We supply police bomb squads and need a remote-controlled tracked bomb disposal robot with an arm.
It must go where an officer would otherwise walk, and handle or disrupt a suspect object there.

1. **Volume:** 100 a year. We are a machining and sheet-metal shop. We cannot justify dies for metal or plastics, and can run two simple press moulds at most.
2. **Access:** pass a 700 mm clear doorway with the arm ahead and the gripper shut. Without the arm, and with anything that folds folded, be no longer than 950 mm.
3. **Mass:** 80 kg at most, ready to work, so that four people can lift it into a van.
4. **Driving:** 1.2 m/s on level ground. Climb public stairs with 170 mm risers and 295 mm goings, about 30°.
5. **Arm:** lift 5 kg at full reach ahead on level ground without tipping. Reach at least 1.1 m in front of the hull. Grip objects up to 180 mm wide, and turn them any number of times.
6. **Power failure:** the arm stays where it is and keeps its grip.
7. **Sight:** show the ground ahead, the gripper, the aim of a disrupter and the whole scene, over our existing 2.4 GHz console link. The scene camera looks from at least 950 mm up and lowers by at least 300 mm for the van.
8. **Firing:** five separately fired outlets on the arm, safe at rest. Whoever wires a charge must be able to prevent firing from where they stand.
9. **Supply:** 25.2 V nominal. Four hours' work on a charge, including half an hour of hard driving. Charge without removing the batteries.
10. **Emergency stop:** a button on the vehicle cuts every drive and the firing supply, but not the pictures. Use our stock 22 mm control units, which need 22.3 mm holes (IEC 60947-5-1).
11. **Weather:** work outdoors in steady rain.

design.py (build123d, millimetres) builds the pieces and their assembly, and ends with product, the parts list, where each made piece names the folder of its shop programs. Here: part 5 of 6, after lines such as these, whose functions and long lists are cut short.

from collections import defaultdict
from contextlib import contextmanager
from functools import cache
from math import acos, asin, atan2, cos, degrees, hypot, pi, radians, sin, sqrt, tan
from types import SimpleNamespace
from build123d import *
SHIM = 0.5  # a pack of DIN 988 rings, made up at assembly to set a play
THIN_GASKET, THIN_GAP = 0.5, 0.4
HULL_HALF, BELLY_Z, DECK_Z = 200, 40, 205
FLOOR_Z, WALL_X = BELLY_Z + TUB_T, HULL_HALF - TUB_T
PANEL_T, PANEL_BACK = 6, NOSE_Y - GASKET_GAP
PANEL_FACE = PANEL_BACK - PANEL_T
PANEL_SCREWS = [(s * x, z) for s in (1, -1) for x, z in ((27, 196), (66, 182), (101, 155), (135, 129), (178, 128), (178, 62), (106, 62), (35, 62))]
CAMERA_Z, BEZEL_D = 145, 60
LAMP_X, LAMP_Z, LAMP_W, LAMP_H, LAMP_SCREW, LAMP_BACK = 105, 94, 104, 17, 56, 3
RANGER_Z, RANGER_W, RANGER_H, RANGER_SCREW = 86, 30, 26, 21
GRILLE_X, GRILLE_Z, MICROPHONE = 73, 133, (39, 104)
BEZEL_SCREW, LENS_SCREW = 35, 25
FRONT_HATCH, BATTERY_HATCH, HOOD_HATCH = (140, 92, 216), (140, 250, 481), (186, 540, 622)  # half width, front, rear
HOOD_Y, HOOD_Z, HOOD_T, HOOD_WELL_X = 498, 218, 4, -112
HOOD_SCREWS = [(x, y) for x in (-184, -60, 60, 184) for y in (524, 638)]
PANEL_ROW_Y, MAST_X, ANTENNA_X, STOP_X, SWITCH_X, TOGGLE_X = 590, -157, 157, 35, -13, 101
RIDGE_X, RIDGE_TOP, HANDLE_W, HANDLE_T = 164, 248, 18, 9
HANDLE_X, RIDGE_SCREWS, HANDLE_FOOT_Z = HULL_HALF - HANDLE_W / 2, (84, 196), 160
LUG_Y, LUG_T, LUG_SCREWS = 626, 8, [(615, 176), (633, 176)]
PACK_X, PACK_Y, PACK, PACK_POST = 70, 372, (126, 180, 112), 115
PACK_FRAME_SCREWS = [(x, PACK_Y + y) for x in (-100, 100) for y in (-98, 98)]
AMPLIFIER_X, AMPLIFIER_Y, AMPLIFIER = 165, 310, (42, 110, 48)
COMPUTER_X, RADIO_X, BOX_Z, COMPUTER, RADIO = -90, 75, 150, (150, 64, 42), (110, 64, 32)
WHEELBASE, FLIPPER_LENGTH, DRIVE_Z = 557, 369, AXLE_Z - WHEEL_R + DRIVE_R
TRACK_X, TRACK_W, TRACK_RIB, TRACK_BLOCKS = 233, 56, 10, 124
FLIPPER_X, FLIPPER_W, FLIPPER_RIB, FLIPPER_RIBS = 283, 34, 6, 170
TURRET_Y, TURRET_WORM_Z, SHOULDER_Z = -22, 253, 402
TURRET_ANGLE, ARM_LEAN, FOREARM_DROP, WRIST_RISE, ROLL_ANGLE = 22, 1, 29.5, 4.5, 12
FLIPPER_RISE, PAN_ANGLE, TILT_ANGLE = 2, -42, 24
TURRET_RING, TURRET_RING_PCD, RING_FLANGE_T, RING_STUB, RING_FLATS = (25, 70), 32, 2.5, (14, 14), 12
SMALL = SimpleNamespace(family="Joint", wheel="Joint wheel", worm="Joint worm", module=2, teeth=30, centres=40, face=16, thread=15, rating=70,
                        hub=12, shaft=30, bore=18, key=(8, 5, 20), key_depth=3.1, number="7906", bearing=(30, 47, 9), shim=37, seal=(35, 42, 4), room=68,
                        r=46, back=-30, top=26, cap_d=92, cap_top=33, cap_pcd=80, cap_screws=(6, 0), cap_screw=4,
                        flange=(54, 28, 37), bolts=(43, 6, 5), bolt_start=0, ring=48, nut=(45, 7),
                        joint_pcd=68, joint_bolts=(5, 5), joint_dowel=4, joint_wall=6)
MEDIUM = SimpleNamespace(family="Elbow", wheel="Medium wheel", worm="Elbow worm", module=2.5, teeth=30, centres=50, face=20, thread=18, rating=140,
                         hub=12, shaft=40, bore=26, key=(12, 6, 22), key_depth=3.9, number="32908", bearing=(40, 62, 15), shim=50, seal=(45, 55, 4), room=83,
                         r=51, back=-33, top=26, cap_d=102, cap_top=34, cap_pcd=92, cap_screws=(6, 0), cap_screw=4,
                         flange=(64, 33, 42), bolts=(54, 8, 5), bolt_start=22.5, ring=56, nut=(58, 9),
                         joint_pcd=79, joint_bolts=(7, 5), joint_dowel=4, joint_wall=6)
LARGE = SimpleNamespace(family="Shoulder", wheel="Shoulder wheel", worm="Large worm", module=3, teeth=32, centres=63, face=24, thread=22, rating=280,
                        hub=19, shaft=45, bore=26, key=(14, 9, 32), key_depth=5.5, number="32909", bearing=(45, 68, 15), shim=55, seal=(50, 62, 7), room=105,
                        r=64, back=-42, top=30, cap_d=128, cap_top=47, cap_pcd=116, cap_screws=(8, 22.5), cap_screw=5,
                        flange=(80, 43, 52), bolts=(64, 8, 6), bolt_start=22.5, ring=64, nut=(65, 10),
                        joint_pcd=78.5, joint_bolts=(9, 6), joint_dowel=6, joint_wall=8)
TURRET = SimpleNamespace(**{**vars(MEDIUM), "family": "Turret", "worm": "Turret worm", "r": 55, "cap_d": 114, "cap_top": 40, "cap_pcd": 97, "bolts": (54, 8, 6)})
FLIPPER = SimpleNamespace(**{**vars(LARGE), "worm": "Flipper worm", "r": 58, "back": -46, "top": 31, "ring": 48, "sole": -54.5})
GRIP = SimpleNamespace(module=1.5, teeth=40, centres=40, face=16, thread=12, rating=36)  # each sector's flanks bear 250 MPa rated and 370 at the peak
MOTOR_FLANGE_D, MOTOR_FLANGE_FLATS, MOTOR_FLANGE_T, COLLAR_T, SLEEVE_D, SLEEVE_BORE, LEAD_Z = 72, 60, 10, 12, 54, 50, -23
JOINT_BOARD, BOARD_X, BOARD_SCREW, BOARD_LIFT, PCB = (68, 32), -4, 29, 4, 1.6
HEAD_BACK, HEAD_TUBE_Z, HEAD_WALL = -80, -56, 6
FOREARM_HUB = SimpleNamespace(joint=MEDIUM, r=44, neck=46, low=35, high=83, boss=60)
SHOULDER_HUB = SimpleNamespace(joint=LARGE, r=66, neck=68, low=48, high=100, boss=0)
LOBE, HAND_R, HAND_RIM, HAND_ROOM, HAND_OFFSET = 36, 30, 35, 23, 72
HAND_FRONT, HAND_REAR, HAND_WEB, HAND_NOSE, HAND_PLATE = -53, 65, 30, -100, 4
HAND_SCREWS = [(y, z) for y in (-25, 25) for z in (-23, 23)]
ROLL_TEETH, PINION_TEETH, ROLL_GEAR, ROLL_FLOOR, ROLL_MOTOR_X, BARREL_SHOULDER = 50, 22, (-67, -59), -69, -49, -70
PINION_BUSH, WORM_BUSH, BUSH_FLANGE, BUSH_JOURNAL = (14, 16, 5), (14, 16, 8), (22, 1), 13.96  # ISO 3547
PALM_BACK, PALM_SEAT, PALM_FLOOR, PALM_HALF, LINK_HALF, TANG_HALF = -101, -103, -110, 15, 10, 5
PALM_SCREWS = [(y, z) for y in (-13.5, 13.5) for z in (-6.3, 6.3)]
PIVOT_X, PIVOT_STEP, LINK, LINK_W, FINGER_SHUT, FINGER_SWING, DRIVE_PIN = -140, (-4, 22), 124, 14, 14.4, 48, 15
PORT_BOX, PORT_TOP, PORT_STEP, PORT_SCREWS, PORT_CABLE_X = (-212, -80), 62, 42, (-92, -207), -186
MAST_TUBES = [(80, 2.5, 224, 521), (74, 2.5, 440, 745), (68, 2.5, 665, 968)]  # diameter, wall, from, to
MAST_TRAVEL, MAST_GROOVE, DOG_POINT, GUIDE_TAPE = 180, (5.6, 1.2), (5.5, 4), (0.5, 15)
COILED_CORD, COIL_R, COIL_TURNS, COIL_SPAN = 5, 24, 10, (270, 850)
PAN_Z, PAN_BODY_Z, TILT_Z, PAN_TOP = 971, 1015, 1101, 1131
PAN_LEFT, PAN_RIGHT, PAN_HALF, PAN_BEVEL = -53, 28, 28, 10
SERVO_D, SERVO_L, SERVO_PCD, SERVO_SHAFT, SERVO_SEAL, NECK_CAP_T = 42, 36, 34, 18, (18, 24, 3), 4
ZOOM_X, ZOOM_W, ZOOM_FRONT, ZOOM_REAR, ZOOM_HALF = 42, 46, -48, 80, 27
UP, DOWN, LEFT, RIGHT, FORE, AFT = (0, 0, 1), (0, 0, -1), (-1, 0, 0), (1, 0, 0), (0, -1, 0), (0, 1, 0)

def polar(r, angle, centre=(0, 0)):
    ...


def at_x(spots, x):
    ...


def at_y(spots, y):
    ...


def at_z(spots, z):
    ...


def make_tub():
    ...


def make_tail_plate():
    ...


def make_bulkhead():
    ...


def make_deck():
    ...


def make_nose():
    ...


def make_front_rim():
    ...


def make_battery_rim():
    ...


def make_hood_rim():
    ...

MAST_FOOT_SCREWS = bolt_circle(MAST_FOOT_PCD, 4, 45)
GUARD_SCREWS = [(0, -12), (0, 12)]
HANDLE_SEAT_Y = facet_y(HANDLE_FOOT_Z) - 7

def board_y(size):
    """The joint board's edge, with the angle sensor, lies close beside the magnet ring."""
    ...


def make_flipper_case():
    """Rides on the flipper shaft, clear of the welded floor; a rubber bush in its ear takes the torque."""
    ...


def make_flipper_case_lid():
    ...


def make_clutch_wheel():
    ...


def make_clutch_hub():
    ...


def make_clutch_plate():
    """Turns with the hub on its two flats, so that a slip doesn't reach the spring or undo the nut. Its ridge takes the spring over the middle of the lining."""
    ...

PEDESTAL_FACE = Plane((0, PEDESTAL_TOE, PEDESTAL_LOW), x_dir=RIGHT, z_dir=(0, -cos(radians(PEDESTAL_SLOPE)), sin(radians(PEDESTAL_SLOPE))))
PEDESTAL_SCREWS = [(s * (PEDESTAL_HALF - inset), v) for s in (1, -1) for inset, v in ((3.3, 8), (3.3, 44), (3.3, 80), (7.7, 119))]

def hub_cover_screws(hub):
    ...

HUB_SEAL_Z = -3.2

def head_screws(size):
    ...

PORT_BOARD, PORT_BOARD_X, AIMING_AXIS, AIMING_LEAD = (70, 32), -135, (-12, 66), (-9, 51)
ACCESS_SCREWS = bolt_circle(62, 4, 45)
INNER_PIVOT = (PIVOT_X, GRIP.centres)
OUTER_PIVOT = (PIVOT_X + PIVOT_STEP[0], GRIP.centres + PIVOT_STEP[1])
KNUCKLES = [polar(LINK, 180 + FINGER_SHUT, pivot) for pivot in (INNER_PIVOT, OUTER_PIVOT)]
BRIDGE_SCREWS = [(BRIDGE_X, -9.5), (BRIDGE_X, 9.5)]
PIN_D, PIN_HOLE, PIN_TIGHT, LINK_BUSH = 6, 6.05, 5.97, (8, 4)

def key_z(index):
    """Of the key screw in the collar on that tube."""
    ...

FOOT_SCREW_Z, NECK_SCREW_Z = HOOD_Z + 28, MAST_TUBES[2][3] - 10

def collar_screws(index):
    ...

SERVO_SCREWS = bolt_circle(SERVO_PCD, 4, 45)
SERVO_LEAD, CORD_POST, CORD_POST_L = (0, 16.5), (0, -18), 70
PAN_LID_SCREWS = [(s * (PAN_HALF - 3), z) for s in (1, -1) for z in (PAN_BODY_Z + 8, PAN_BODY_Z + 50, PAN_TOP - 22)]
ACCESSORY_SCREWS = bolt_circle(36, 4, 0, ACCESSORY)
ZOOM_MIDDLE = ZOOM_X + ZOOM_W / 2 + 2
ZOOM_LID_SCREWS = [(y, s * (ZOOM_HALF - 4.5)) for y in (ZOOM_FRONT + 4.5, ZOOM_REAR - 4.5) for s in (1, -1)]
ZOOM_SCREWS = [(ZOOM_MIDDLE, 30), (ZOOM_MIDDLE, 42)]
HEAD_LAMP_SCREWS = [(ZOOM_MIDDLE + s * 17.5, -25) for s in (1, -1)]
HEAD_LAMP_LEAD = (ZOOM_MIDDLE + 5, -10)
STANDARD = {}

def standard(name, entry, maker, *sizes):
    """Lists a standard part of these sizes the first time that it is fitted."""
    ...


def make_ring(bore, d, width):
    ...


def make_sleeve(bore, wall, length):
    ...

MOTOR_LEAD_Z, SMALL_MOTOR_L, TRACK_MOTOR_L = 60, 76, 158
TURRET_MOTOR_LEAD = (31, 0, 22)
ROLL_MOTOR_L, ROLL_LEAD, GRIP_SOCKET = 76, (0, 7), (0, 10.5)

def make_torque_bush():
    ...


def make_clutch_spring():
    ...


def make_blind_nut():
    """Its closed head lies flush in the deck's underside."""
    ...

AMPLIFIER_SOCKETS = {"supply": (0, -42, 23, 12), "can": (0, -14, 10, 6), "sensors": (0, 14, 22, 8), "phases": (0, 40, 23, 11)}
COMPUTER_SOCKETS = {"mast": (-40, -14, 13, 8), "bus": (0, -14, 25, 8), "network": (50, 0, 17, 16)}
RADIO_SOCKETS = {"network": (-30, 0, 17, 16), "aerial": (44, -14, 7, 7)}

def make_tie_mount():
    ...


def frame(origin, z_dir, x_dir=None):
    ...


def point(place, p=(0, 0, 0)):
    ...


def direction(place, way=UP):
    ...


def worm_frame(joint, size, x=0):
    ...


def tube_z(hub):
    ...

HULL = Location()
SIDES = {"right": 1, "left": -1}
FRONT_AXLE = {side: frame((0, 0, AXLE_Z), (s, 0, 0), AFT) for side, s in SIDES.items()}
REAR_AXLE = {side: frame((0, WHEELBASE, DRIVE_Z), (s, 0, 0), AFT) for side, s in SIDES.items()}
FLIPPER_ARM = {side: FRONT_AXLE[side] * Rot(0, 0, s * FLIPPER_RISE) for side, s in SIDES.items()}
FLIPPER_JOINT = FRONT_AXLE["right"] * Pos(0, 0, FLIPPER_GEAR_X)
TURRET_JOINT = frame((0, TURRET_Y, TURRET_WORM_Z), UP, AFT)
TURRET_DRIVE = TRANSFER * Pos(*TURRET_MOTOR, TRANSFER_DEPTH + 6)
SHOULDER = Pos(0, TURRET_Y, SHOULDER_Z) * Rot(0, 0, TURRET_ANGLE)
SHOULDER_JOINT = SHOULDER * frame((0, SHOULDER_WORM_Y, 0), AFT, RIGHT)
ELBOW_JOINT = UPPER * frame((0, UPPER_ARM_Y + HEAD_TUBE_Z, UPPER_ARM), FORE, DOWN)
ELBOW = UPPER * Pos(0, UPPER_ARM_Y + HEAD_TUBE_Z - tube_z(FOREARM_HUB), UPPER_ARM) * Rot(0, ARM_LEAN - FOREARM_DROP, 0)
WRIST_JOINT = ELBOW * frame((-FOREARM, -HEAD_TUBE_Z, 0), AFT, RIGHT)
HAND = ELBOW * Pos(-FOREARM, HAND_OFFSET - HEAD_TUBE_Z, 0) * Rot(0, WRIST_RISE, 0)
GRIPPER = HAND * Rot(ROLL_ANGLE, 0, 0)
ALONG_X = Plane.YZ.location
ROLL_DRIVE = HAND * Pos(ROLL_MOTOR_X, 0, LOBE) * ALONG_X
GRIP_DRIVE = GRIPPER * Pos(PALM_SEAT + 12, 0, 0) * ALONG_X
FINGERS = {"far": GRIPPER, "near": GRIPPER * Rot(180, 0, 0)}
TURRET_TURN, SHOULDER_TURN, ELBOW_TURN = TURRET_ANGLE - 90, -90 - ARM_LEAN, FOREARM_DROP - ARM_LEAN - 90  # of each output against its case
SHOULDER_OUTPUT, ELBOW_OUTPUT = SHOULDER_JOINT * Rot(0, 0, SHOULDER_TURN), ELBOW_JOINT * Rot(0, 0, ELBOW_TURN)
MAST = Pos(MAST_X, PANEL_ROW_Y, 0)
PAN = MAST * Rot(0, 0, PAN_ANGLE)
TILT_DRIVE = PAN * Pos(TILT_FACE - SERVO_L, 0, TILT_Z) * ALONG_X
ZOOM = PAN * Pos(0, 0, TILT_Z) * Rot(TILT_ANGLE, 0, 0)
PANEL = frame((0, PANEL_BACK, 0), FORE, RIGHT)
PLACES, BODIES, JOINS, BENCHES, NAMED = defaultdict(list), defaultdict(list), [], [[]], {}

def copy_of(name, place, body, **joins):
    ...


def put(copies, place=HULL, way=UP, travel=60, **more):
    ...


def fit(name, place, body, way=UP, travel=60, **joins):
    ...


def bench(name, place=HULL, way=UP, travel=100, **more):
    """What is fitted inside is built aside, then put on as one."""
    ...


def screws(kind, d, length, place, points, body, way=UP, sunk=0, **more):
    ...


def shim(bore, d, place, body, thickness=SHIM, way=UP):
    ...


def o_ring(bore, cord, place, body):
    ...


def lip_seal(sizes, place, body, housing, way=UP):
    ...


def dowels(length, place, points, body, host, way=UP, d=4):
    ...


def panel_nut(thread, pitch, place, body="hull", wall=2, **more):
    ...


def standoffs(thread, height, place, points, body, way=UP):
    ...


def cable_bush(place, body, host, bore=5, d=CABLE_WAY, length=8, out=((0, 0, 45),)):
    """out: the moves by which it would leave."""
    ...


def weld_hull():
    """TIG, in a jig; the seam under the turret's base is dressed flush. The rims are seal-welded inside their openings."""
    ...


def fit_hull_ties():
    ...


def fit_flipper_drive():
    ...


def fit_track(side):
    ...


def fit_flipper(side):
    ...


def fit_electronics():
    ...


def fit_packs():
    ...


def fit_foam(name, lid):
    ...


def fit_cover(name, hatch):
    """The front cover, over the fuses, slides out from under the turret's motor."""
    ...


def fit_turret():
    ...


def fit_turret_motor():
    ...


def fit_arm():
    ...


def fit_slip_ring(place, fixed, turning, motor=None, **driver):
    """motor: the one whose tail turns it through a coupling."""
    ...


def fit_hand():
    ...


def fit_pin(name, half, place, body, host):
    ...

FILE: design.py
def fit_finger_link(place, body):
    link, (d, length) = fit("Finger link", place, body), LINK_BUSH
    bush = standard("Link bush", {"bought": "PTFE-lined plain bush ISO 3547 6 x 8 x 4", "material": "bronze", "finish": "bronze"}, make_ring, PIN_HOLE, d + 0.04, length)
    for s in (1, -1):
        put([copy_of(bush, place * frame((x, 0, s * (LINK_HALF - length - 0.5)), (0, 0, s)), body, press=link) for x in (0, -LINK)], place, (0, 0, s), 10)
    return link


def fit_gripper():
    with bench("palm", GRIPPER, LEFT, 60):
        palm, thrust = fit("Palm", GRIPPER, "gripper"), GRIPPER * Pos(PALM_FLOOR - SHIM, 0, 0) * ALONG_X
        shim(WORM_BUSH[1], BUSH_FLANGE[0], thrust, "gripper", way=DOWN)  # sets the worm's end float
        fit("Worm bush", thrust, "gripper", DOWN, 80, press=palm)
    screws("Cap", 4, 14, GRIPPER, at_x(PALM_SCREWS, PALM_FLOOR), "gripper", LEFT)
    fit("Grip worm", GRIPPER * frame((PIVOT_X, 0, 0), RIGHT, FORE), "grip worm", DOWN, 80)
    fit("Worm bridge", GRIPPER, "gripper", LEFT)
    for s in (1, -1):
        screws("Countersunk", 4, 12, GRIPPER, at_z(BRIDGE_SCREWS, s * PALM_HALF), "gripper", (0, 0, s))
    for (side, half), s in zip(FINGERS.items(), (1, -1)):
        inner, outer = (half * Pos(*pivot) * Rot(0, 0, FINGER_SHUT) for pivot in (INNER_PIVOT, OUTER_PIVOT))
        with bench(f"{side} finger", half, AFT):
            link = fit_finger_link(inner, f"{side} finger")
            sector = copy_of(f"{side.capitalize()} sector", half * Pos(*INNER_PIVOT), f"{side} finger")
            put([sector], inner, RIGHT)
            dowels(20, inner, [(-DRIVE_PIN, 0, -LINK_HALF)], f"{side} finger", [sector, link])
        with bench(f"{side} outer link", outer, AFT, 60):
            fit_finger_link(outer, f"{side} outer link")
        tip = fit("Fingertip", half, f"{side} fingertip", LEFT)
        for name, height, body, host, spots in (("Palm pin", PALM_HALF, "gripper", palm, (INNER_PIVOT, OUTER_PIVOT)), ("Knuckle pin", LINK_HALF, f"{side} fingertip", tip, KNUCKLES)):
            for x, y in spots:
                fit_pin(name, height, GRIPPER * Pos(x, s * y), body, host)


def on_gasket(name, place, face, body, side=1):
    """Lays a gasket on that side of a face; gives the place, moved out by the squeezed gasket."""
    fit(f"{name} gasket", place * face.offset(min(0, side * THIN_GASKET)).location, body, (0, 0, side))
    return place * Pos(face.z_dir * side * THIN_GAP)


def close_arm():
    face = on_gasket("Pedestal", SHOULDER, PEDESTAL_FACE, "turret") * PEDESTAL_FACE.location
    fit("Pedestal cover", face, "turret")
    screws("Button", 3, 8, face, at_z(PEDESTAL_SCREWS, 3), "turret")
    for name, hub, output, body in (("Shoulder hub cover", SHOULDER_HUB, SHOULDER_OUTPUT, "upper arm"), ("Forearm hub cover", FOREARM_HUB, ELBOW_OUTPUT, "forearm")):
        with bench(name.lower(), output, UP, 60):
            fit(name, output * Pos(0, 0, hub.high), body)
            o_ring(2 * hub.r - 15, 1.5, output * Pos(0, 0, hub.high + HUB_SEAL_Z), body)
        screws("Button", 3, 8, output, at_z(hub_cover_screws(hub), hub.high + 2), body)
    for name, joint, size, body in (("Elbow", ELBOW_JOINT, MEDIUM, "upper arm"), ("Head", WRIST_JOINT, SMALL, "forearm")):
        head = on_gasket(name, joint, Plane.XY.offset(HEAD_BACK), body, -1)
        fit(f"{name} cover", head, body, DOWN)
        screws("Button", 3, 8, head, at_z(head_screws(size), HEAD_BACK - 2.5), body, DOWN)
    side = on_gasket("Access", HAND, Plane.XZ.offset(-HAND_R), "hand", -1)
    fit("Access cover", side, "hand", AFT)
    screws("Button", 3, 8, side, at_y(ACCESS_SCREWS, HAND_R + 3), "hand", AFT)
    rear = on_gasket("Hand", HAND, Plane.YZ.offset(HAND_REAR), "hand")
    fit("Hand cap", rear, "hand", RIGHT)
    screws("Cap", 4, 20, rear, at_x(HAND_SCREWS, HAND_REAR + 12), "hand", RIGHT, sunk=30)


def fit_nose_panel():
    fit("Nose gasket", HULL, "hull", FORE)
    with bench("nose panel", HULL, FORE):
        panel = fit("Nose panel", HULL, "hull")
        eye = PANEL * Pos(0, CAMERA_Z)
        bezel = fit("Camera bezel", eye, "hull", DOWN)
        screws("Cap", 3, 8, eye, [(s * BEZEL_SCREW, 0, -4.7) for s in (1, -1)], "hull", DOWN)
        fit("Camera window", eye * Pos(0, 0, 2), "hull", glue=bezel)
        fit("Nose camera", eye, "hull", DOWN)
        screws("Button", 3, 8, eye, [(0, s * LENS_SCREW, -9) for s in (1, -1)], "hull", DOWN)
        fit("Range sensor", PANEL * Pos(0, RANGER_Z), "hull", DOWN)
        screws("Button", 3, 6, PANEL, [(s * RANGER_SCREW, RANGER_Z, -3) for s in (1, -1)], "hull", DOWN)
        fit("Speaker", PANEL * Pos(-GRILLE_X, GRILLE_Z), "hull", DOWN, glue=panel)
        for side in SIDES.values():
            lamp = PANEL * Pos(side * LAMP_X, LAMP_Z) * Rot(0, 0, 90 - 90 * side)
            body = fit("Lamp body", lamp, "hull", DOWN)
            fit("Lamp window", lamp * Pos(0, 0, PANEL_T - 1.5), "hull", glue=body)
            fit("Lamp board", lamp * Pos(0, 0, -LAMP_BACK - PCB), "hull", DOWN)
            screws("Cap", 3, 8, lamp, [(s * LAMP_SCREW, 0, -LAMP_BACK - PCB) for s in (1, -1)], "hull", DOWN)
    screws("Cap", 4, 14, HULL, at_y(PANEL_SCREWS, PANEL_FACE), "hull", FORE)


def fit_deck_gear():
    for side, s in SIDES.items():
        fit(f"{side.capitalize()} ridge", HULL, "hull")
        handle = Pos(s * HANDLE_X, 0, 0)
        fit("Handle", handle, "hull", UP, 45)
        screws("Cap", 6, 55, handle, [(0, y, RIDGE_TOP + HANDLE_T - 4.5) for y in RIDGE_SCREWS], "hull")
        screws("Cap", 6, 20, handle, [(0, HANDLE_SEAT_Y, HANDLE_FOOT_Z)], "hull", FORE)
        fit("Lifting lug", Pos(s * (HULL_HALF + LUG_T / 2), 0, 0), "hull", (s, 0, 0))
        screws("Cap", 8, 16, HULL, at_x(LUG_SCREWS, s * (HULL_HALF + LUG_T)), "hull", (s, 0, 0))


def on_hood(x, z=0):
    return Pos(x, PANEL_ROW_Y, HOOD_Z + z)


def fit_hood():
    with bench("rear hood"):
        fit_foam("Hood", fit("Rear hood", HULL, "hull"))
        NAMED["mast gland"] = fit("Gland", on_hood(MAST_X), "hull")
        fit("Mast foot", MAST, "hull")
        screws("Cap", 6, 16, MAST, at_z(MAST_FOOT_SCREWS, HOOD_Z - 8), "hull", DOWN)
        fit("Toggle guard", on_hood(TOGGLE_X), "hull")
        screws("Button", 3, 6, on_hood(TOGGLE_X), at_z(GUARD_SCREWS, 2), "hull")
        for name, x, top, thread in (("Stop button", STOP_X, 0, (22, 1)), ("Main switch", SWITCH_X, 0, (22, 1)), ("Lamp switch", TOGGLE_X, 2, (12, 0.75)), ("Antenna mount", ANTENNA_X, 0, (16, 1))):
            fit(name, on_hood(x, top), "hull")
            panel_nut(*thread, on_hood(x, -HOOD_T))
    screws("Cap", 6, 16, HULL, at_z(HOOD_SCREWS, HOOD_Z - 6), "hull")
    fit("Antenna", on_hood(ANTENNA_X), "hull", UP, 20)


def fit_mast():
    def cross_screws(index, z, body):
        for s in (1, -1):
            screws("Button", 4, 8, MAST, [(0, s * MAST_TUBES[index][0] / 2, z)], body, (0, s, 0))
    below, fixed = fit("Lower mast", MAST, "hull", glue="Mast foot-1"), "hull"
    cross_screws(0, FOOT_SCREW_Z, fixed)
    for index, (collar, name) in enumerate((("Lower collar", "Middle mast"), ("Upper collar", "Upper mast"))):
        (outer, _, _, top), (d, _, foot, _), body = MAST_TUBES[index], MAST_TUBES[index + 1], name.lower()
        with bench(body):
            sliding = fit(name, MAST, body)
            entry = {"bought": "self-adhesive felt guide tape 15 x 0.5", "material": "felt", "finish": "black felt"}
            fit(standard(f"Guide tape {d}", entry, make_sleeve, d, *GUIDE_TAPE), MAST * Pos(0, 0, foot), body, DOWN, 20, glue=sliding)
        fit(collar, MAST * Pos(0, 0, top), fixed, UP, 250, clamp=below)
        fit("Key screw", MAST * frame((0, outer / 2, key_z(index)), AFT), fixed, UP, 15)
        screws("Cap", 4, 20, MAST * Pos(0, 0, top), at_y(collar_screws(index), 9.5), fixed, AFT)
        below, fixed = sliding, body
    with bench("camera head", travel=120):
        fit("Mast neck", MAST, fixed)
        NAMED["pan drive"] = [copy_of("Servo case", MAST * Pos(0, 0, PAN_Z), fixed), copy_of("Servo output", PAN * Pos(0, 0, PAN_Z), "pan head")]
        put(NAMED["pan drive"])
        screws("Cap", 3, 10, MAST, at_z(SERVO_SCREWS, PAN_Z - 5), fixed, DOWN)
        fit_slip_ring(MAST * Pos(0, 0, PAN_Z - 5), fixed, "pan head", glue=NAMED["pan drive"][1])
        standoffs(3, CORD_POST_L, MAST, [(*CORD_POST, PAN_Z - 5)], fixed, DOWN)
        cap_at = on_gasket("Neck", MAST * Pos(0, 0, PAN_Z + SERVO_L), Plane.XY, fixed)
        lip_seal(SERVO_SEAL, cap_at * Pos(0, 0, NECK_CAP_T - SERVO_SEAL[2]), fixed, fit("Neck cap", cap_at, fixed))
        screws("Countersunk", 3, 10, cap_at, at_z(SERVO_SCREWS, NECK_CAP_T), fixed)
        pan_body = fit("Pan body", PAN, "pan head")
        screws("Set", 5, 6, PAN, [(SERVO_SHAFT / 2 + 5.5, 0, PAN_BODY_Z + 6)], "pan head", RIGHT)
        NAMED["tilt drive"] = [copy_of("Servo case", TILT_DRIVE, "pan head"), copy_of("Servo output", TILT_DRIVE * Rot(0, 0, TILT_ANGLE), "zoom camera")]
        put(NAMED["tilt drive"], PAN, LEFT, 100)
        screws("Cap", 3, 10, TILT_DRIVE, at_z(SERVO_SCREWS, SERVO_L + 4.5), "pan head")
        lip_seal(SERVO_SEAL, PAN * Pos(PAN_RIGHT - SERVO_SEAL[2] - 1, 0, TILT_Z) * ALONG_X, "pan head", pan_body)
        with bench("zoom camera", ZOOM, RIGHT):
            housing = fit("Zoom housing", ZOOM, "zoom camera")
            fit("Zoom window", ZOOM, "zoom camera", FORE, glue=housing)
            cable_bush(ZOOM * Pos(*HEAD_LAMP_LEAD, ZOOM_HALF - 5), "zoom camera", housing, 6, 9, 5)
            fit("Zoom camera", ZOOM, "zoom camera", RIGHT)
            screws("Cap", 3, 10, ZOOM, at_z(ZOOM_SCREWS, -ZOOM_HALF), "zoom camera", DOWN)
            lamp = copy_of("Head lamp", ZOOM, "zoom camera")
            put([lamp, copy_of("Head lamp lens", ZOOM, "zoom camera", glue=lamp)], ZOOM)
            screws("Button", 3, 8, ZOOM, at_z(HEAD_LAMP_SCREWS, ZOOM_HALF + 3), "zoom camera")
        screws("Set", 5, 6, ZOOM, [(PAN_RIGHT + 7, SERVO_SHAFT / 2 + 5.5, 0)], "zoom camera", AFT)
    cross_screws(2, NECK_SCREW_Z, fixed)
    screws("Button", 4, 6, PAN, at_y(ACCESSORY_SCREWS, -PAN_HALF), "pan head", FORE)
    lid = on_gasket("Pan", PAN, Plane.YZ.offset(PAN_LEFT), "pan head", -1)
    fit("Pan lid", lid, "pan head", LEFT)
    screws("Button", 3, 8, lid, at_x(PAN_LID_SCREWS, PAN_LEFT - 3), "pan head", LEFT)
    lid = on_gasket("Zoom", ZOOM, Plane.YZ.offset(ZOOM_X + ZOOM_W), "zoom camera")
    fit("Zoom lid", lid, "zoom camera", RIGHT)
    screws("Countersunk", 3, 8, lid, at_x(ZOOM_LID_SCREWS, ZOOM_X + ZOOM_W + 3), "zoom camera", RIGHT)


def assemble():
    weld_hull()
    fit_hull_ties()
    fit_flipper_drive()
    fit("Pack frame", Pos(0, 0, FLOOR_Z), "hull", UP, 170)
    screws("Button", 4, 10, HULL, at_z(PACK_FRAME_SCREWS, FLOOR_Z + 5), "hull")
    for side in SIDES:
        fit_track(side)
    for side in SIDES:
        fit_flipper(side)
    fit_electronics()
    fit_turret()
    fit_packs()
    fit_hood()
    fit_mast()
    fit_arm()
    fit_hand()
    fit_gripper()
    close_arm()
    fit_turret_motor()
    fit_cover("Front", FRONT_HATCH)
    fit_nose_panel()
    fit_cover("Battery", BATTERY_HATCH)
    fit_deck_gear()


# ---------------------------------------------------------------- motion
def hinge(name, on, moves, place, way=UP, at=(0, 0, 0), **more):
    return {"name": name, "type": "hinge", "on": on, "moves": moves, "at": point(place, at), "axis": direction(place, way), **more}


def couple(follows, drive, follower, driver, **how):
    return {"follows": follows, "drive": drive, "between": [follower, driver], **how}


def motion():
    # With the arm turned aside, the shoulder's motor stands over a flipper: they go all round once the arm points ahead
    joints = [hinge("flipper", "hull", "flippers", FLIPPER_JOINT, after={"turret": -TURRET_TURN}),
              hinge("turret", "hull", "turret", TURRET_JOINT, range=[-175 - TURRET_TURN, 175 - TURRET_TURN]),
              hinge("shoulder", "turret", "upper arm", SHOULDER_JOINT, range=[-101, 79]),
              hinge("elbow", "upper arm", "forearm", ELBOW_JOINT, range=[-188 - ELBOW_TURN, -18 - ELBOW_TURN]),
              hinge("wrist", "forearm", "hand", WRIST_JOINT, range=[-100 - WRIST_RISE, 100 - WRIST_RISE]),
              hinge("roll", "hand", "gripper", HAND, RIGHT, (-80, 0, 0)),
              hinge("roll pinion", "hand", "roll pinion", ROLL_DRIVE),
              hinge("grip worm", "gripper", "grip worm", GRIP_DRIVE),
              hinge("turret pinion", "hull", "turret pinion", TURRET_DRIVE),
              hinge("pan", "upper mast", "pan head", MAST, UP, (0, 0, PAN_Z + SERVO_L)),
              hinge("tilt", "pan head", "zoom camera", ZOOM, LEFT, range=[TILT_ANGLE - 45, TILT_ANGLE + 90])]
    for on, moves, collar in (("hull", "middle mast", "Lower collar-1"), ("middle mast", "upper mast", "Upper collar-1")):  # set by hand
        joints.append({"name": moves, "type": "slide", "on": on, "moves": moves, "at": point(place_of(collar)), "axis": UP, "range": [-MAST_TRAVEL, 0],
                       "holds_by": [collar, f"{moves.capitalize()}-1"]})
    couples, loops = [], []
    for label, on, joint, size in (("flipper", "hull", FLIPPER_JOINT, FLIPPER), ("turret", "hull", TURRET_JOINT, TURRET), ("shoulder", "turret", SHOULDER_JOINT, LARGE),
                                   ("elbow", "upper arm", ELBOW_JOINT, MEDIUM), ("wrist", "forearm", WRIST_JOINT, SMALL)):
        worm = f"{label} worm"
        joints.append(hinge(worm, on, worm, worm_frame(joint, size)))
        couples.append(couple(worm, label, NAMED[worm], NAMED[f"{label} wheel"], ratio=size.teeth))
    couples += [couple("turret pinion", "turret worm", "Transfer gear-2", "Transfer gear-1", ratio=-1),
                couple("roll pinion", "roll", "Roll pinion-1", "Roll barrel-1", ratio=-ROLL_TEETH / PINION_TEETH),
                couple("grip worm", "grip", "Grip worm-1", "Far sector-1", ratio=GRIP.teeth),
                couple("near finger", "grip worm", "Near sector-1", "Grip worm-1", ratio=1 / GRIP.teeth)]
    for side, half in FINGERS.items():
        finger, link, tip = f"{side} finger", f"{side} outer link", f"{side} fingertip"
        joints += [hinge("grip" if side == "far" else finger, "gripper", finger, half, DOWN, (*INNER_PIVOT, 0), range=[0, FINGER_SWING]),
                   hinge(link, "gripper", link, half, DOWN, (*OUTER_PIVOT, 0)), hinge(tip, finger, tip, half, DOWN, (*KNUCKLES[0], 0))]
        loops.append({"between": [tip, link], "at": point(half, KNUCKLES[1]), "axis": direction(half)})
    for side in SIDES:
        track, idler, tip = f"{side} track", f"{side} idler", f"{side} tip"
        forward = (0, 0, SIDES[side])
        joints += [hinge(track, "hull", f"{side} drive", REAR_AXLE[side], forward, (0, 0, TRACK_X)), hinge(idler, "hull", idler, FRONT_AXLE[side], forward, (0, 0, TRACK_X)),
                   hinge(tip, "flippers", tip, FLIPPER_ARM[side], forward, (FLIPPER_LENGTH, 0, FLIPPER_X))]
        couples += [couple(idler, track, NAMED[idler], NAMED[f"{side} drive"], belt=NAMED[track]),
                    couple(tip, idler, NAMED[tip], NAMED[f"{side} flipper wheel"], belt=NAMED[f"{side} flipper track"])]
    # Rated and peak Nm, degrees a second, brake. The joints' worms pass 50%, and a spring brake holds each; the flippers' peak is their clutch's;
    # the grip's is for both fingers: 300 N on each jaw, which the worm and the brake then hold with no current
    ratings = {"right track": (18, 45, 1080, True), "left track": (18, 45, 1080, True), "flipper": (180, 220, 20, True), "turret": (80, 120, 30, True),
               "shoulder": (190, 280, 15, True), "elbow": (95, 140, 20, True), "wrist": (55, 70, 30, True), "roll": (15, 18, 90, True),
               "grip": (32, 72, 10, True), "pan": (2, 4, 60, False), "tilt": (2, 4, 60, False)}
    drives = [{"joint": joint, "by": NAMED[f"{joint} drive"], **dict(zip(("rated", "peak", "speed", "brake"), rating))} for joint, rating in ratings.items()]
    return {"joints": joints, "couples": couples, "loops": loops, "drives": drives}


# ---------------------------------------------------------------- wiring
# The nets of each kind of plug, from pin 1 on, and where the plugs stand on their boards
# The pin across from a video pin takes the screen of its coax
BUS = ["VM", "VM", "VM", "+12V", "CANH", "VID1", "VID2", "PGND", "PGND", "PGND", "GND", "CANL", "GND", "GND"]
MOTOR_BUS = ["VM_MOTOR", "VM_MOTOR", "CANH", "PGND", "PGND", "CANL"]
ARM_POWER, ARM_SIGNALS = ["PGND", "VM_ARM"], ["+12V", "CANH", "VID1", "VID2", "GND", "CANL", "GND", "GND"]
PORT_TAP, HAND_TAP = ([rail, "+12V", "CANH", video, "PGND", "GND", "CANL", "GND"] for rail, video in (("VM_FIRE", "VID1"), ("VM_TAP", "VID2")))
AIMING_CAMERA_PINS, WRIST_CAMERA_PINS = (["+12V_CAM", "GND", video] for video in ("VID1", "VID2"))
SAFETY_LOOP = ["VM_FIRE", "VM_ARMED", "+12V", "+12V_ARMED"]
ROLL_BUS, GRIP_BUS = ([rail, "CANH", "PGND", "CANL"] for rail in ("VM_TAP", "VM_GRIP"))
NOSE_BUS = ["+12V_NOSE", "VID3", "+12V_NOSE", "CANH", "SPKP", "LAMP", "LAMP", "", "GND", "GND", "GND", "CANL", "SPKN", "GND", "GND", ""]
HOOD_BUS = ["+12V", "+12V", "MAIN", "+12V", "CHARGE", "COIL_A", "COIL_B", "VSW", "TOGGLE", "GND"]
COMPUTER_BUS = ["+12V_PC", "CANH", "VID1", "VID2", "VID3", "SPKP", "VM_MAST", "GND", "CANL", "GND", "GND", "GND", "SPKN", "GND"]
MAST_BUS = ["+12V", "GND", "CANH", "CANL", "VID4", "GND", "VM_MAST", "GND"]
TRACK_CAN = ["CANH", "CANL"]
JOINT_PLUGS = {"J1": (-20.4, -10), "J2": (20.4, -10), "J3": (0, -10), "J4": (-21, 10.5), "J5": (22, 10.5)}
HAND_PLUGS = {"J1": (-19, -9), "J2": (19, -9), "J3": (2, -9), "J4": (22, 11.5)}
POWER_PLUGS = {"J1": (30, 46), "J2": (-30, 46), "J3": (100, 46), "J4": (-100, 46), "J5": (51, -48.5), "J6": (-31, -48.5), "J7": (20, -48.5), "J8": (118, -22), "J9": (-118, -22),
               "J10": (-54, -48.5), "J11": (119, 24), "J12": (-119, 24), "J13": (-13, -48.5)}
PORT_PLUGS = {"J1": (-26, 9), "J2": (1.7, 12.5), "J8": (-29, -0.5)}

# Rails
#   FUSED_RIGHT, FUSED_LEFT   the packs, 25.2 V, a 50 A fuse each. Diodes lead from the charging socket to each, and from each to the main switch: no pack feeds the other
#   VBAT     the packs through the 150 A DC relays K1 and K2. The power board's controller closes the fuller pack's, and the other once they are within 0.3 V
#   VM       VBAT through the like relay K3, which closes when K4 and a resistor have charged the drivers
#            One contact of the stop button feeds the coils of K1 and K2, the other those of K3 and K4: either cuts all eleven drives and the firing
#            circuit, and the brakes fall in. The controller reads VBAT and VM at each start, and closes nothing if a contact has welded
#            VM_RIGHT, VM_LEFT 40 A each: a track draws 17 A rated, 26 A in a pivot turn and 42 A for seconds
#            VM_ARM 25 A, for 20 A with all five motors at rated load: XT60 plugs, AWG12 and the turret's slip ring bear 27 A or more
#            From the shoulder board on, 15 A, for 12 A on three contacts a pole; VM_FLIPPER 15 A; VM_TURRET 7.5 A; VM_MAST 2 A
#            On each joint board VM_MOTOR 10 A and VM_TAP 5 A; on the hand board VM_GRIP 2 A
#   VM_FIRE  VM_TAP through a switch of the wrist board's controller; it reaches the firing switch, and 12 V the sockets' relays, only through the safety plug
#   PGND     the motors' return, but for the pan and tilt servos. It meets GND, which carries these, the lamps, sensors, controllers and the screens, on the power board alone
#   +12V     converter U1, 3 A, behind the main switch: relay coils and the hull's boards. Fast fuses part each branch from it: arm 1 A, nose 0.5 A, lamps 1 A;
#            +12V_CAM 0.25 A on the hand board and 0.375 A on the port board, which the rail's capacitor blows before a relay can drop
#   +12V_PC  converter U2, 3 A, behind the main switch: computer, radio, and through the computer the zoom camera
# Consumers                                     driver or input                  harness
#   track motors, their Hall sensors and brakes   track amplifiers                 ... track supply, ... track CAN, ... track motor
#   flipper, turret, shoulder, elbow, wrist and   the motor's own CAN driver,      ... motor
#     roll motors, with sensors and brakes          on J3 of the joint's board
#   grip motor                                    its own, through the slip ring   Grip feed, Grip motor
#   magnet rings                                  sensor on each joint board       Flipper bus, Turret bus, Arm feed, Shoulder bus, Elbow bus, Wrist bus
#   pan and tilt servos, zoom camera, its lamp    computer, CAN and video          Computer, Mast, Head, Head lamp
#   wrist and aiming cameras                      computer, VID2 and VID1          Hand bus, Hand camera feed, Wrist camera, Aiming camera
#   five firing sockets, each shorted at rest     port board, armed by wrist board Ports, Safety loop
#   nose camera, range sensor, speaker            computer                         Nose
#   lamps                                         power board, by CAN or toggle    Nose
#   stop button, switches, charging socket        power board                      Hood
COLOURS = {"VM": "red", "PACK": "red", "CHARGE": "red", "+12V": "orange", "GND": "black", "PGND": "black", "CANH": "yellow", "CANL": "green", "VID": "white", "LAMP": "violet", "SPK": "grey"}
ARM_AMPS = {"shoulder": 8, "elbow": 6, "wrist": 3, "roll": 1.7, "grip": 1.3}  # at rated load
TRACK_AMPS, PACK_AMPS = 26, 43


def place_of(copy):
    name, number = copy.rsplit("-", 1)
    return PLACES[name][int(number) - 1]


def on_board(board, ref, **more):
    return {"board": board, "ref": ref, **more}


def on_unit(copy, by, at, out, row=None, **more):
    """An end on a bought unit, in that unit's own frame."""
    place = place_of(copy)
    return {"on": copy, "by": by, "at": point(place, at), "out": direction(place, out), **({"row": direction(place, row)} if row else {}), **more}


def on_box(copy, by, size, socket, **more):
    return on_unit(copy, by, (*socket[:2], size[2] + 4), UP, RIGHT, **more)


def tie(name, bundle=5):
    place = place_of(NAMED[f"{name} tie"])
    return {"tie": NAMED[f"{name} tie"], "at": point(place, (0, 0, 3.6 + bundle / 2)), "along": direction(place, RIGHT)}


def grip(copy, z):
    return {"by": copy, "at": point(place_of(copy), (0, 0, z)), "along": direction(place_of(copy))}


def led(place, *points):
    return [point(place, p) for p in points]


def wire(net, start, end, size, amps):
    return [net, start, end, f"{size} {next((colour for key, colour in COLOURS.items() if net.startswith(key)), 'blue')}", amps]


def signals(nets, start, pins, end, amps=0.2, size="AWG26 PTFE"):
    """From those pins of a plug with these nets to pins 1, 2, ... of the other end."""
    return [wire(nets[pin - 1], f"{start}.{pin}", f"{end}.{k}", size, amps if nets[pin - 1].startswith(("VM", "+12V", "LAMP", "GND", "PGND")) else 0.05) for k, pin in enumerate(pins, 1)]


def coax(net, start, end, core, screen):
    """core, screen: their pins at both ends."""
    return {"kind": "micro coax 75 ohm, fine-stranded", "d": 1.2, "from": start, "to": end, "cores": [[net, *map(str, core), "white", 0.02], ["GND", *map(str, screen), "black", 0.02]]}


def pin_for_pin(nets, amps, size, rail=None, without=(), logic=("AWG22 PTFE", 0.6)):
    """The wires and coax from end a to end b. The motor current's wires share it; rail: its name on the power board."""
    wires, cables, half, ways = [], [], len(nets) // 2, nets.count("PGND")
    for pin, net in enumerate(nets[:half], 1):
        if net in without:
            continue
        if net.startswith("VID"):
            cables.append(coax(net, "a", "b", (pin, pin), (pin + half, pin + half)))
            continue
        pair = (f"{rail}>VM", "GND>PGND") if rail and net == "VM" else (net, nets[pin + half - 1])
        load = (size, round(amps / ways, 1)) if net.startswith("VM") else logic if net.startswith("+12V") else ("AWG26 PTFE", 0.05)
        wires += [wire(name, f"a.{k}", f"b.{k}", *load) for name, k in zip(pair, (pin, pin + half))]
    return {"wires": wires, "cables": cables}


def amps_from(label):
    """What that arm motor and all beyond it draw."""
    return sum(list(ARM_AMPS.values())[list(ARM_AMPS).index(label):])


def harness(name, after, ends, runs, wires=(), holds=None, cover=None, **more):
    return {"name": name, "after": after, "ends": ends, "holds": holds or {}, "runs": [{"via": run, "cover": cover} if cover else run for run in runs], "wires": list(wires), **more}


def mast_link(out, mates):
    """The plug pair under the mast, at which the rear hood comes off."""
    return {"by": "Micro-Fit 2x4", "at": [MAST_X - 5, PANEL_ROW_Y - 2, 152], "out": out, "row": RIGHT, "mates": mates}

def hull_harnesses():
    power, flipper, turret = "Power board-1", NAMED["flipper board"], NAMED["turret board"]
    for k, (side, s) in enumerate(SIDES.items(), 1):
        title, amplifier, motor = side.capitalize(), f"Track amplifier-{k}", f"Track motor-{k}"
        yield harness(f"{title} pack", "@pack bar", {"a": on_board(power, f"J{k}", keyed="label"), "b": on_unit(f"Battery pack-{k}", "XT90", (0, -PACK[1] / 2 - 3, 92), FORE, (s, 0, 0))},
                      [["a", 130, [s * 38, 205, 130], "b"]], [wire(net, f"a.{pin}", f"b.{pin}", "AWG10 silicone", PACK_AMPS) for pin, net in enumerate(("GND", f"PACK_{side.upper()}"), 1)])
        yield harness(f"{title} track supply", amplifier, {"a": on_board(power, f"J{k + 2}", keyed="label"), "b": on_box(amplifier, "XT90", AMPLIFIER, AMPLIFIER_SOCKETS["supply"])},
                      [["a", 180, [s * 110, 212, 140], [s * 150, 256, 158], "b"]],
                      [wire(net, f"a.{pin}", f"b.{pin}", "AWG10 silicone", TRACK_AMPS) for pin, net in enumerate(("GND", f"VM_{side.upper()}"), 1)])
        yield harness(f"{title} track CAN", amplifier, {"a": on_board(power, f"J{k + 10}"), "b": on_box(amplifier, "JST PH 2", AMPLIFIER, AMPLIFIER_SOCKETS["can"])},
                      [["a", 130, [s * 130, 185, 100], [s * 175, 203, 122], "wall", 100, [s * 186, 275, 128], "b"]], signals(TRACK_CAN, "a", (1, 2), "b"), {"wall": tie(f"{side} supply", 2)}, "twisted")
        yield harness(f"{title} track motor", amplifier,
                      {"motor": on_unit(motor, "lead", (0, s * 31, WALL_X - 80), (0, s, 0), UP), "phases": on_box(amplifier, "MR60", AMPLIFIER, AMPLIFIER_SOCKETS["phases"]),
                       "sensors": on_box(amplifier, "JST XH 7", AMPLIFIER, AMPLIFIER_SOCKETS["sensors"])},
                      [["motor", 150, [s * 135, 530, 145], "wall"], ["wall", 130, [s * 170, 375, 143], "phases"], ["wall", 165, [s * 184, 390, 150], [s * 172, 335, 145], "sensors"]],
                      [wire(net, f"motor.{pin}", f"phases.{pin}", "AWG14 PTFE", 14) for pin, net in enumerate("UVW", 1)]
                      + [wire(net, f"motor.{pin + 3}", f"sensors.{pin}", "AWG26 PTFE", 0.3) for pin, net in enumerate(("+5V", "GND", "HALL1", "HALL2", "HALL3", "BRAKEP", "BRAKEN"), 1)],
                      {"wall": tie(f"{side} motor", 6)})
    yield harness("Flipper bus", power, {"a": on_board(power, "J5", keyed="label"), "b": on_board(flipper, "J2")}, [["a", 95, [66, 108, 115], "wall", 75, [70, 40, 138], "b"]],
                  holds={"wall": tie("right bulkhead", 4.7)}, cover="twisted", **pin_for_pin(BUS, 8, "AWG20 PTFE", "VM_FLIPPER", ("VID1", "VID2")))
    yield harness("Flipper motor", "@flipper motor", {"a": on_board(flipper, "J3"), "b": on_unit("Flipper motor-1", "lead", (0, -27, 55), FORE, UP)},
                  [["a", 180, [76, 5, 168], [88, 70, 180], [100, 115, 168], "b"]], cover="twisted", **pin_for_pin(MOTOR_BUS, 8, "AWG20 PTFE"))
    yield harness("Turret bus", "@turret joint", {"a": on_board(power, "J10", keyed="label"), "b": on_board(turret, "J2")}, [["a", 65, [-52, 100, 98], "wall", 150, [-52, 10, 135], "b"]],
                  holds={"wall": tie("left low bulkhead", 4.2)}, cover="twisted", **pin_for_pin(BUS, 5, "AWG22 PTFE", "VM_TURRET", ("VID1", "VID2")))
    yield harness("Turret motor", "@turret motor", {"a": on_board(turret, "J3", fitted_in_place=True), "b": on_unit("Turret motor-1", "lead", TURRET_MOTOR_LEAD, RIGHT, UP)},
                  [["a", 205, [-62, -12, 140], [-88, 35, 138], "gland", 115, [-88, 68, 262], "b"]], holds={"gland": grip(NAMED["turret gland"], 2)},
                  cables=[{"kind": "4x0.5 twisted-pair cable", "d": 5, "from": "a", "to": "b",
                           "cores": [[net, str(MOTOR_BUS.index(net) + 1), str(k), colour, amps] for k, (net, colour, amps) in
                                     enumerate((("VM_MOTOR", "red", 5), ("PGND", "black", 5), ("CANH", "yellow", 0.05), ("CANL", "green", 0.05)), 1)]}])
    yield harness("Nose", power,
                  {"a": on_board(power, "J7"), "camera": on_unit("Nose camera-1", "JST PH 4", (0, 0, -26), DOWN, RIGHT), "ranger": on_unit("Range sensor-1", "JST GH 4", (0, 0, -12), DOWN, RIGHT),
                   "speaker": on_unit("Speaker-1", "JST GH 2", (0, 0, -8), DOWN, RIGHT), "right": on_board("Lamp board-1", "J1"), "left": on_board("Lamp board-2", "J1")},
                  [["a", 85, [12, 98, 90], "floor", 62, "nose"], ["nose", 175, [25, -35, 80], [25, -45, 130], "camera"], ["nose", 145, [-30, -45, 95], "ranger"], ["nose", 185, [-35, -45, 85], [-50, -75, 120], "speaker"],
                   ["nose", 185, [40, -50, 78], [60, -76, 86], [90, -74, 92], "right"], ["nose", 185, [-40, -50, 72], [-60, -76, 84], [-90, -74, 92], "left"]],
                  signals(NOSE_BUS, "a", (1, 9), "camera") + signals(NOSE_BUS, "a", (3, 11, 4, 12), "ranger") + signals(NOSE_BUS, "a", (5, 13), "speaker")
                  + signals(NOSE_BUS, "a", (7, 15), "right", 0.25) + signals(NOSE_BUS, "a", (6, 14), "left", 0.25), {"floor": tie("floor", 4), "nose": tie("nose", 4)},
                  cables=[coax("VID3", "a", "camera", (2, 3), (10, 4))])
    walls = lambda side, bundle: {name: tie(f"{side} {name}", bundle) for name in ("low", "front", "middle", "rear")}
    yield harness("Hood", power,
                  {"a": on_board(power, "J8"), "stop": on_unit("Stop button-1", "JST XH 4", (0, 0, -34), DOWN, RIGHT), "main": on_unit("Main switch-1", "JST VH 2", (0, 0, -34), DOWN, RIGHT),
                   "lamp": on_unit("Lamp switch-1", "JST XH 2", (0, 0, -26), DOWN, RIGHT), "charge": on_unit("Charge socket-1", "XT30", (0, 0, -16), DOWN, RIGHT)},
                  [["a", 120, [128, 137, 100], [175, 160, 108], "low", 105, "front", 142, "middle", 142, "rear"],
                   ["rear", 185, [150, 555, 175], [60, 575, 168], "stop"], ["rear", 250, [150, 550, 180], [20, 560, 170], [-5, 580, 160], "main"],
                   ["rear", 135, [150, 560, 170], [115, 578, 168], "lamp"], ["rear", 145, [178, 560, 185], [160, 585, 172], "charge"]],
                  [wire(HOOD_BUS[pin - 1], f"a.{pin}", to, "AWG20 PTFE" if amps > 3 else "AWG22 PTFE", amps) for pin, to, amps in
                   ((1, "stop.1", 0.6), (6, "stop.2", 0.6), (2, "stop.3", 0.3), (7, "stop.4", 0.3), (3, "main.1", 3), (8, "main.2", 3), (4, "lamp.1", 0.05), (9, "lamp.2", 0.05),
                    (10, "charge.1", 5), (5, "charge.2", 5))], walls("right", 4.6))
    bus = pin_for_pin(COMPUTER_BUS, 0, None, without=("VM_MAST",), logic=("AWG20 PTFE", 3))
    yield harness("Computer", "Radio-1",
                  {"a": on_board(power, "J9", keyed="label"), "b": on_box("Computer-1", "Micro-Fit 2x7", COMPUTER, COMPUTER_SOCKETS["bus"]),
                   "mast": on_box("Computer-1", "Micro-Fit 2x3", COMPUTER, COMPUTER_SOCKETS["mast"]), "link": mast_link(DOWN, "Mast.link")},
                  [["a", 120, [-128, 137, 100], [-175, 160, 108], "low", 105, "front", 142, "middle", 142, "rear", 150, [-165, 556, 160], [-110, 545, 142], "b"],
                   ["rear", 115, [-186, 565, 135], [-175, 585, 122], "link"], ["mast", 70, [-140, 570, 125], "link"]],
                  bus["wires"] + signals(MAST_BUS, "mast", range(1, 7), "link", 0.6) + [wire("VM_MAST", "a.7", "link.7", "AWG24 PTFE", 0.5), wire("GND", "a.14", "link.8", "AWG24 PTFE", 0.5)],
                  walls("left", 4.4), "twisted", cables=bus["cables"])
    yield harness("Network", "Radio-1", {"a": on_box("Computer-1", "RJ45", COMPUTER, COMPUTER_SOCKETS["network"]), "b": on_box("Radio-1", "RJ45", RADIO, RADIO_SOCKETS["network"])},
                  [["a", 145, [0, 530, 145], "b"]], cables=[{"kind": "Cat6", "d": 4, "from": "a", "to": "b", "amps": 0.5}])
    yield harness("Aerial", "Radio-1", {"a": on_box("Radio-1", "SMA", RADIO, RADIO_SOCKETS["aerial"]), "b": on_unit("Antenna mount-1", "SMA", (0, 0, -28), DOWN)},
                  [["a", 160, [130, 545, 132], [157, 570, 135], "b"]], cables=[{"kind": "coax RG316", "d": 2.5, "from": "a", "to": "b", "amps": 0.2}])


def ring_leads(renamed):
    """One side of the turret's slip ring: its leads end in a power plug and a signal plug. renamed: what their board calls a net."""
    nets = [renamed.get(net, net) for net in ARM_SIGNALS]
    wires = [wire(renamed.get(net, net), f"power.{pin}", f"ring.{pin}", "AWG12 PTFE", amps_from("shoulder")) for pin, net in enumerate(ARM_POWER, 1)]
    wires += [wire(nets[pin - 1], f"signal.{pin}", f"ring.{way}", *(("AWG22 PTFE", 0.6) if pin % 4 == 1 else ("AWG26 PTFE", 0.05))) for way, pin in enumerate((1, 5, 2, 6), 3)]
    return {"wires": wires, "cables": [coax(nets[pin - 1], "signal", "ring", (pin, 2 * pin + 1), (pin + 4, 2 * pin + 2)) for pin in (3, 4)]}


def arm_harnesses():
    """The buses are made and tested on the bench: their plugs pass the hollow shafts and the spigots, and split bushes grip them afterwards."""
    def plug(label, ref, **more):
        return on_board(NAMED[f"{label} board"], ref, **more)
    yield harness("Arm feed", "@turret joint",
                  {"power": on_board("Power board-1", "J6"), "signal": on_board("Power board-1", "J13"), "ring": on_unit("Turret ring stub-1", "lead", (0, 0, -RING_STUB[1]), DOWN, RIGHT)},
                  [["power", 88, [-38, 102, 118], "wall", 148, [-35, 15, 130], [0, TURRET_Y, 165], "ring"], ["signal", 108, [-25, 100, 120], "wall"]],
                  holds={"wall": tie("left bulkhead", 6.5)}, **ring_leads({"PGND": "GND", "+12V": "+12V_ARM"}))
    yield harness("Shoulder bus", "@shoulder joint",
                  {"power": plug("shoulder", "J1"), "signal": plug("shoulder", "J4"), "ring": on_unit("Turret ring case-1", "lead", (0, 0, TURRET_RING[1]), UP, RIGHT)},
                  [["ring", 49, "bush", 68, *led(SHOULDER, (-12, -16, -62)), "power"], ["bush", 80, *led(SHOULDER, (-12, -8, -45)), "signal"]],
                  holds={"bush": grip(NAMED["turret bush"], 4)}, **ring_leads({}))
    yield harness("Elbow bus", "@elbow joint", {"a": plug("shoulder", "J2"), "b": plug("elbow", "J2")},
                  [["a", 295, *led(SHOULDER_JOINT, (12, 35, -95), (0, 2, -75), (0, 0, 45)), *led(SHOULDER_OUTPUT, (30, 0, tube_z(SHOULDER_HUB))), "bush",
                    510, *led(ELBOW_JOINT, (50, 0, HEAD_TUBE_Z), (26, 25, -74)), "b"]],
                  holds={"bush": grip(NAMED["upper arm bush"], 2.5)}, cover="twisted", **pin_for_pin(BUS, amps_from("elbow"), "AWG18 PTFE"))
    yield harness("Wrist bus", "@wrist joint", {"a": plug("elbow", "J1"), "b": plug("wrist", "J2")},
                  [["a", 240, *led(ELBOW_JOINT, (-16, 36, -78), (-2, 4, -68), (0, 0, 32)), *led(ELBOW_OUTPUT, (20, 0, tube_z(FOREARM_HUB))), "bush",
                    545, *led(WRIST_JOINT, (45, 3, HEAD_TUBE_Z), (28, 25, -74)), "b"]],
                  holds={"bush": grip(NAMED["forearm bush"], 2.5)}, cover="twisted", **pin_for_pin(BUS, amps_from("wrist"), "AWG18 PTFE"))
    hand = NAMED["hand board"]
    yield harness("Hand bus", "Hand body-1", {"a": plug("wrist", "J4", keyed="label"), "b": on_board(hand, "J1", after=hand)},
                  [["a", 255, *led(WRIST_JOINT, (-18, 22, -76), (-2, 3, -66), (0, 0, 32)), *led(HAND, (0, -13, -14), (5, -2, -38)), "bush",
                    95, *led(HAND, (70, 3, -48), (88, 7, -35)), "b"]], holds={"bush": grip(NAMED["hand bush"], 4)}, cover="twisted", **pin_for_pin(HAND_TAP, amps_from("roll"), "AWG20 PTFE"))
    for label, joint, size, length in (("shoulder", SHOULDER_JOINT, LARGE, 205), ("elbow", ELBOW_JOINT, MEDIUM, 180), ("wrist", WRIST_JOINT, SMALL, 165)):
        motor = NAMED[f"{label} drive"][0]
        yield harness(f"{label.capitalize()} motor", f"@{label} motor", {"a": plug(label, "J3", fitted_in_place=True), "b": on_unit(motor, "lead", (0, LEAD_Z, MOTOR_LEAD_Z), DOWN, RIGHT)},
                      [["b", length, *led(joint, (42, size.centres, LEAD_Z - 0.5), (34, size.centres, size.back - 6), (28, size.centres - 6, size.back - 26), (5, board_y(size), size.back - 36)), "a"]],
                      cover="twisted", **pin_for_pin(MOTOR_BUS, ARM_AMPS[label], "AWG20 PTFE"))
    yield harness("Roll motor", hand, {"a": on_board(hand, "J3", keyed="label"), "b": on_unit("Roll motor-1", "lead", (*ROLL_LEAD, ROLL_MOTOR_L), UP, RIGHT)},
                  [["b", 111, *led(HAND, (38, 0, 43), (70, 0, 41), (90, 2, 18)), "a"]], cover="twisted", **pin_for_pin(ROLL_BUS, ARM_AMPS["roll"], "AWG22 PTFE"))
    yield harness("Grip feed", hand, {"a": on_board(hand, "J2", keyed="label"), "b": on_unit("Slip ring stator-2", "lead", (0, 0, -2), DOWN, AFT)},
                  [["b", 105, *led(HAND, (45, 9, 18), (52, 9, 40), (78, 9, 38)), "a"]], cover="twisted", **pin_for_pin(GRIP_BUS, ARM_AMPS["grip"], "AWG26 PTFE"))
    # It is plugged in through the access opening
    yield harness("Grip motor", "@gripper slip ring",
                  {"a": on_unit("Slip ring rotor-2", "lead", (0, 0, 21), UP, RIGHT), "b": on_unit("Grip motor-1", "JST PH 4", (*GRIP_SOCKET, SMALL_MOTOR_L), UP, RIGHT, fitted_in_place=True)},
                  [["a", 32, *led(GRIPPER, (3, 0, 5)), "b"]], **pin_for_pin(GRIP_BUS, ARM_AMPS["grip"], "AWG26 PTFE"))
    yield harness("Hand camera feed", "Camera socket-1", {"a": on_board(hand, "J4", fitted_in_place=True), "b": on_unit("Camera socket-1", "lead", (0, 0, -7), DOWN, AFT)},
                  [["b", 110, *led(HAND, (6, -2, 55.5), (32, -5, 52), (62, -9, 44), (74, -11, 32)), "a"]], signals(WRIST_CAMERA_PINS, "a", (1, 2, 3), "b"), cover="twisted")
    yield harness("Wrist camera", "Wrist camera-1",
                  {"a": on_unit("Camera socket-1", "M8 3", (0, 0, 19), UP, drawn="Camera plug-1"), "b": on_unit("Wrist camera-1", "lead", (-8, -5.5, 3), RIGHT, UP)},
                  [["a", 90, *led(HAND, (-24, -4, 126)), "b"]],
                  cables=[{"kind": "3x0.08 screened cable", "d": 2.4, "from": "a", "to": "b", "cores": [[net, str(k), str(k), colour, 0.1] for k, (net, colour) in enumerate(zip(WRIST_CAMERA_PINS, ("brown", "blue", "black")), 1)]}])
    yield harness("Ports", "@wrist joint", {"a": plug("wrist", "J5", keyed="label"), "b": on_board("Port board-1", "J1")},
                  [["a", 420, *led(WRIST_JOINT, (20, 15, -66), (45, -5, HEAD_TUBE_Z + 3)), *led(ELBOW, (PORT_CABLE_X - 40, 0, 8), (PORT_CABLE_X, 0, 20), (-174, -4, 29)), "b"]],
                  cover="twisted", **pin_for_pin(PORT_TAP, 1, "AWG24 PTFE", logic=("AWG26 PTFE", 0.3)))
    yield harness("Aiming camera", "Port board-1", {"a": on_board("Port board-1", "J2", fitted_in_place=True), "b": on_unit("Aiming camera-1", "JST SH 3", (-184, *AIMING_LEAD), RIGHT, AFT)},
                  [["b", 100, *led(ELBOW, (-172, -8, 49), (-168, 2, 40), (-145, 4, 30), (-133, -10, 32)), "a"]], signals(AIMING_CAMERA_PINS, "a", (1, 2, 3), "b", size="AWG28 PTFE"), cover="twisted")
    yield harness("Safety loop", "Safety socket-1", {"a": on_board("Port board-1", "J8", fitted_in_place=True), "b": on_unit("Safety socket-1", "lead", (0, 0, -7), DOWN, RIGHT)},
                  [["b", 56, *led(ELBOW, (-195, -9, 33), (-175, -3, 33)), "a"]], signals(SAFETY_LOOP, "a", range(1, 5), "b", 0.3), cover="twisted")


def mast_harnesses():
    (low, high), steps, beside = COIL_SPAN, 8 * COIL_TURNS, CORD_POST[1] + 5.4
    coil = [(*polar(COIL_R, 360 * k / 8), low + (high - low) * k / steps) for k in range(steps - 2)]
    yield harness("Mast", "@camera head",
                  {"link": {**mast_link(UP, "Computer.link"), "fitted_in_place": True}, "strip": {"by": "strip", "body": "upper mast", "at": point(MAST, (0, beside, PAN_Z - 52)), "along": UP},
                   "ring": on_unit("Slip ring stator-1", "lead", (0, 0, -2), DOWN, AFT), "pan": on_unit("Servo case-1", "JST GH 4", (*SERVO_LEAD, 0), DOWN, RIGHT)},
                  [["link", 62, "gland", 1744, *led(MAST, *coil), "post", 15, "strip"], ["strip", 50, "ring"], ["strip", 65, "pan"]],
                  signals(MAST_BUS, "strip", range(1, 9), "ring", 0.6) + signals(MAST_BUS, "strip", (7, 8, 3, 4), "pan", 0.25),
                  {"gland": grip(NAMED["mast gland"], 2), "post": {"tie": f"Standoff M3x{CORD_POST_L}-1", "at": point(MAST, (0, beside, PAN_Z - 68)), "along": UP}},
                  cables=[{"kind": "8x0.14 twisted-pair coiled cord", "d": COILED_CORD, "from": "link", "to": "strip",
                           "cores": [[net, str(pin), str(pin), size.split()[-1], amps] for pin, (net, _, _, size, amps) in enumerate(signals(MAST_BUS, "a", range(1, 9), "b", 0.6), 1)]}])
    yield harness("Head", "@zoom camera",
                  {"a": on_unit("Slip ring rotor-1", "lead", (0, 0, 21), UP, RIGHT), "tilt": on_unit("Servo case-2", "JST GH 4", (0, -SERVO_LEAD[1], 0), DOWN, RIGHT, fitted_in_place=True),
                   "camera": on_unit("Zoom camera-1", "JST GH 6", (ZOOM_MIDDLE, 48, -8), AFT, RIGHT, fitted_in_place=True)},
                  [["a", 80, *led(PAN, (0, 0, PAN_Z + 58)), "fork", 40, "tilt"],
                   ["fork", 235, *led(PAN, (-45, 0, TILT_Z - 18), (-25, 0, TILT_Z), (36, 0, TILT_Z)), *led(ZOOM, (47, 14, -1), (47, 50, -6), (56, 66, -8)), "camera"]],
                  signals(MAST_BUS, "a", range(1, 7), "camera", 0.6, "AWG28 PTFE") + signals(MAST_BUS, "a", (7, 8, 3, 4), "tilt", 0.25, "AWG28 PTFE"),
                  {"fork": {"at": point(PAN, (-22, 0, TILT_Z - 48)), "along": direction(PAN, Vector(-1, 0, 1).normalized())}})
    yield harness("Head lamp", "Head lamp-1", {"a": on_unit("Zoom camera-1", "JST GH 2", (ZOOM_MIDDLE, 48, 8), AFT, RIGHT), "b": on_unit("Head lamp-1", "lead", (*HEAD_LAMP_LEAD, ZOOM_HALF), DOWN, RIGHT)},
                  [["b", 95, *led(ZOOM, (ZOOM_MIDDLE + 5, 2, 19), (ZOOM_MIDDLE + 2, 50, 19), (ZOOM_MIDDLE, 61, 13)), "a"]], signals(["LAMP", "GND"], "a", (1, 2), "b", 0.25))


def harnesses():
    return [*hull_harnesses(), *arm_harnesses(), *mast_harnesses()]


if __name__ == "__main__":
    assemble()
    assembly = Compound(children=[
        *[place * make_tub() for place in PLACES["Tub"]],  # Tub
        *[place * make_nose() for place in PLACES["Nose"]],  # Nose
        *[place * make_tail_plate() for place in PLACES["Tail plate"]],  # Tail plate
        *[place * make_bulkhead() for place in PLACES["Bulkhead"]],  # Bulkhead
        *[place * make_deck() for place in PLACES["Deck"]],  # Deck
        *[place * make_front_rim() for place in PLACES["Front rim"]],  # Front rim
        *[place * make_battery_rim() for place in PLACES["Battery rim"]],  # Battery rim
        *[place * make_hood_rim() for place in PLACES["Hood rim"]],  # Hood rim
        *[place * make_blind_nut() for place in PLACES["Blind nut"]],  # Blind nut
        *[place * make_tie_mount() for place in PLACES["Tie mount"]],  # Tie mount
        *[place * make_flipper_case() for place in PLACES["Flipper case"]],  # Flipper case
        *[place * make_torque_bush() for place in PLACES["Torque bush"]],  # Torque bush
        *[place * make_clutch_hub() for place in PLACES["Clutch hub"]],  # Clutch hub
        *[place * STANDARD["Clutch lining"] for place in PLACES["Clutch lining"]],  # Clutch lining
        *[place * make_clutch_wheel() for place in PLACES["Clutch wheel"]],  # Clutch wheel
        *[place * make_clutch_plate() for place in PLACES["Clutch plate"]],  # Clutch plate
        *[place * make_clutch_spring() for place in PLACES["Clutch spring"]],  # Clutch spring
        *[place * STANDARD["Lock nut M45"] for place in PLACES["Lock nut M45"]],  # Lock nut M45
        *[place * STANDARD["Bearing 6808 inner ring"] for place in PLACES["Bearing 6808 inner ring"]],  # Bearing 6808 inner ring
        *[place * STANDARD["Bearing 6808 outer ring"] for place in PLACES["Bearing 6808 outer ring"]],  # Bearing 6808 outer ring
        *[place * make_flipper_case_lid() for place in PLACES["Flipper case lid"]],  # Flipper case lid
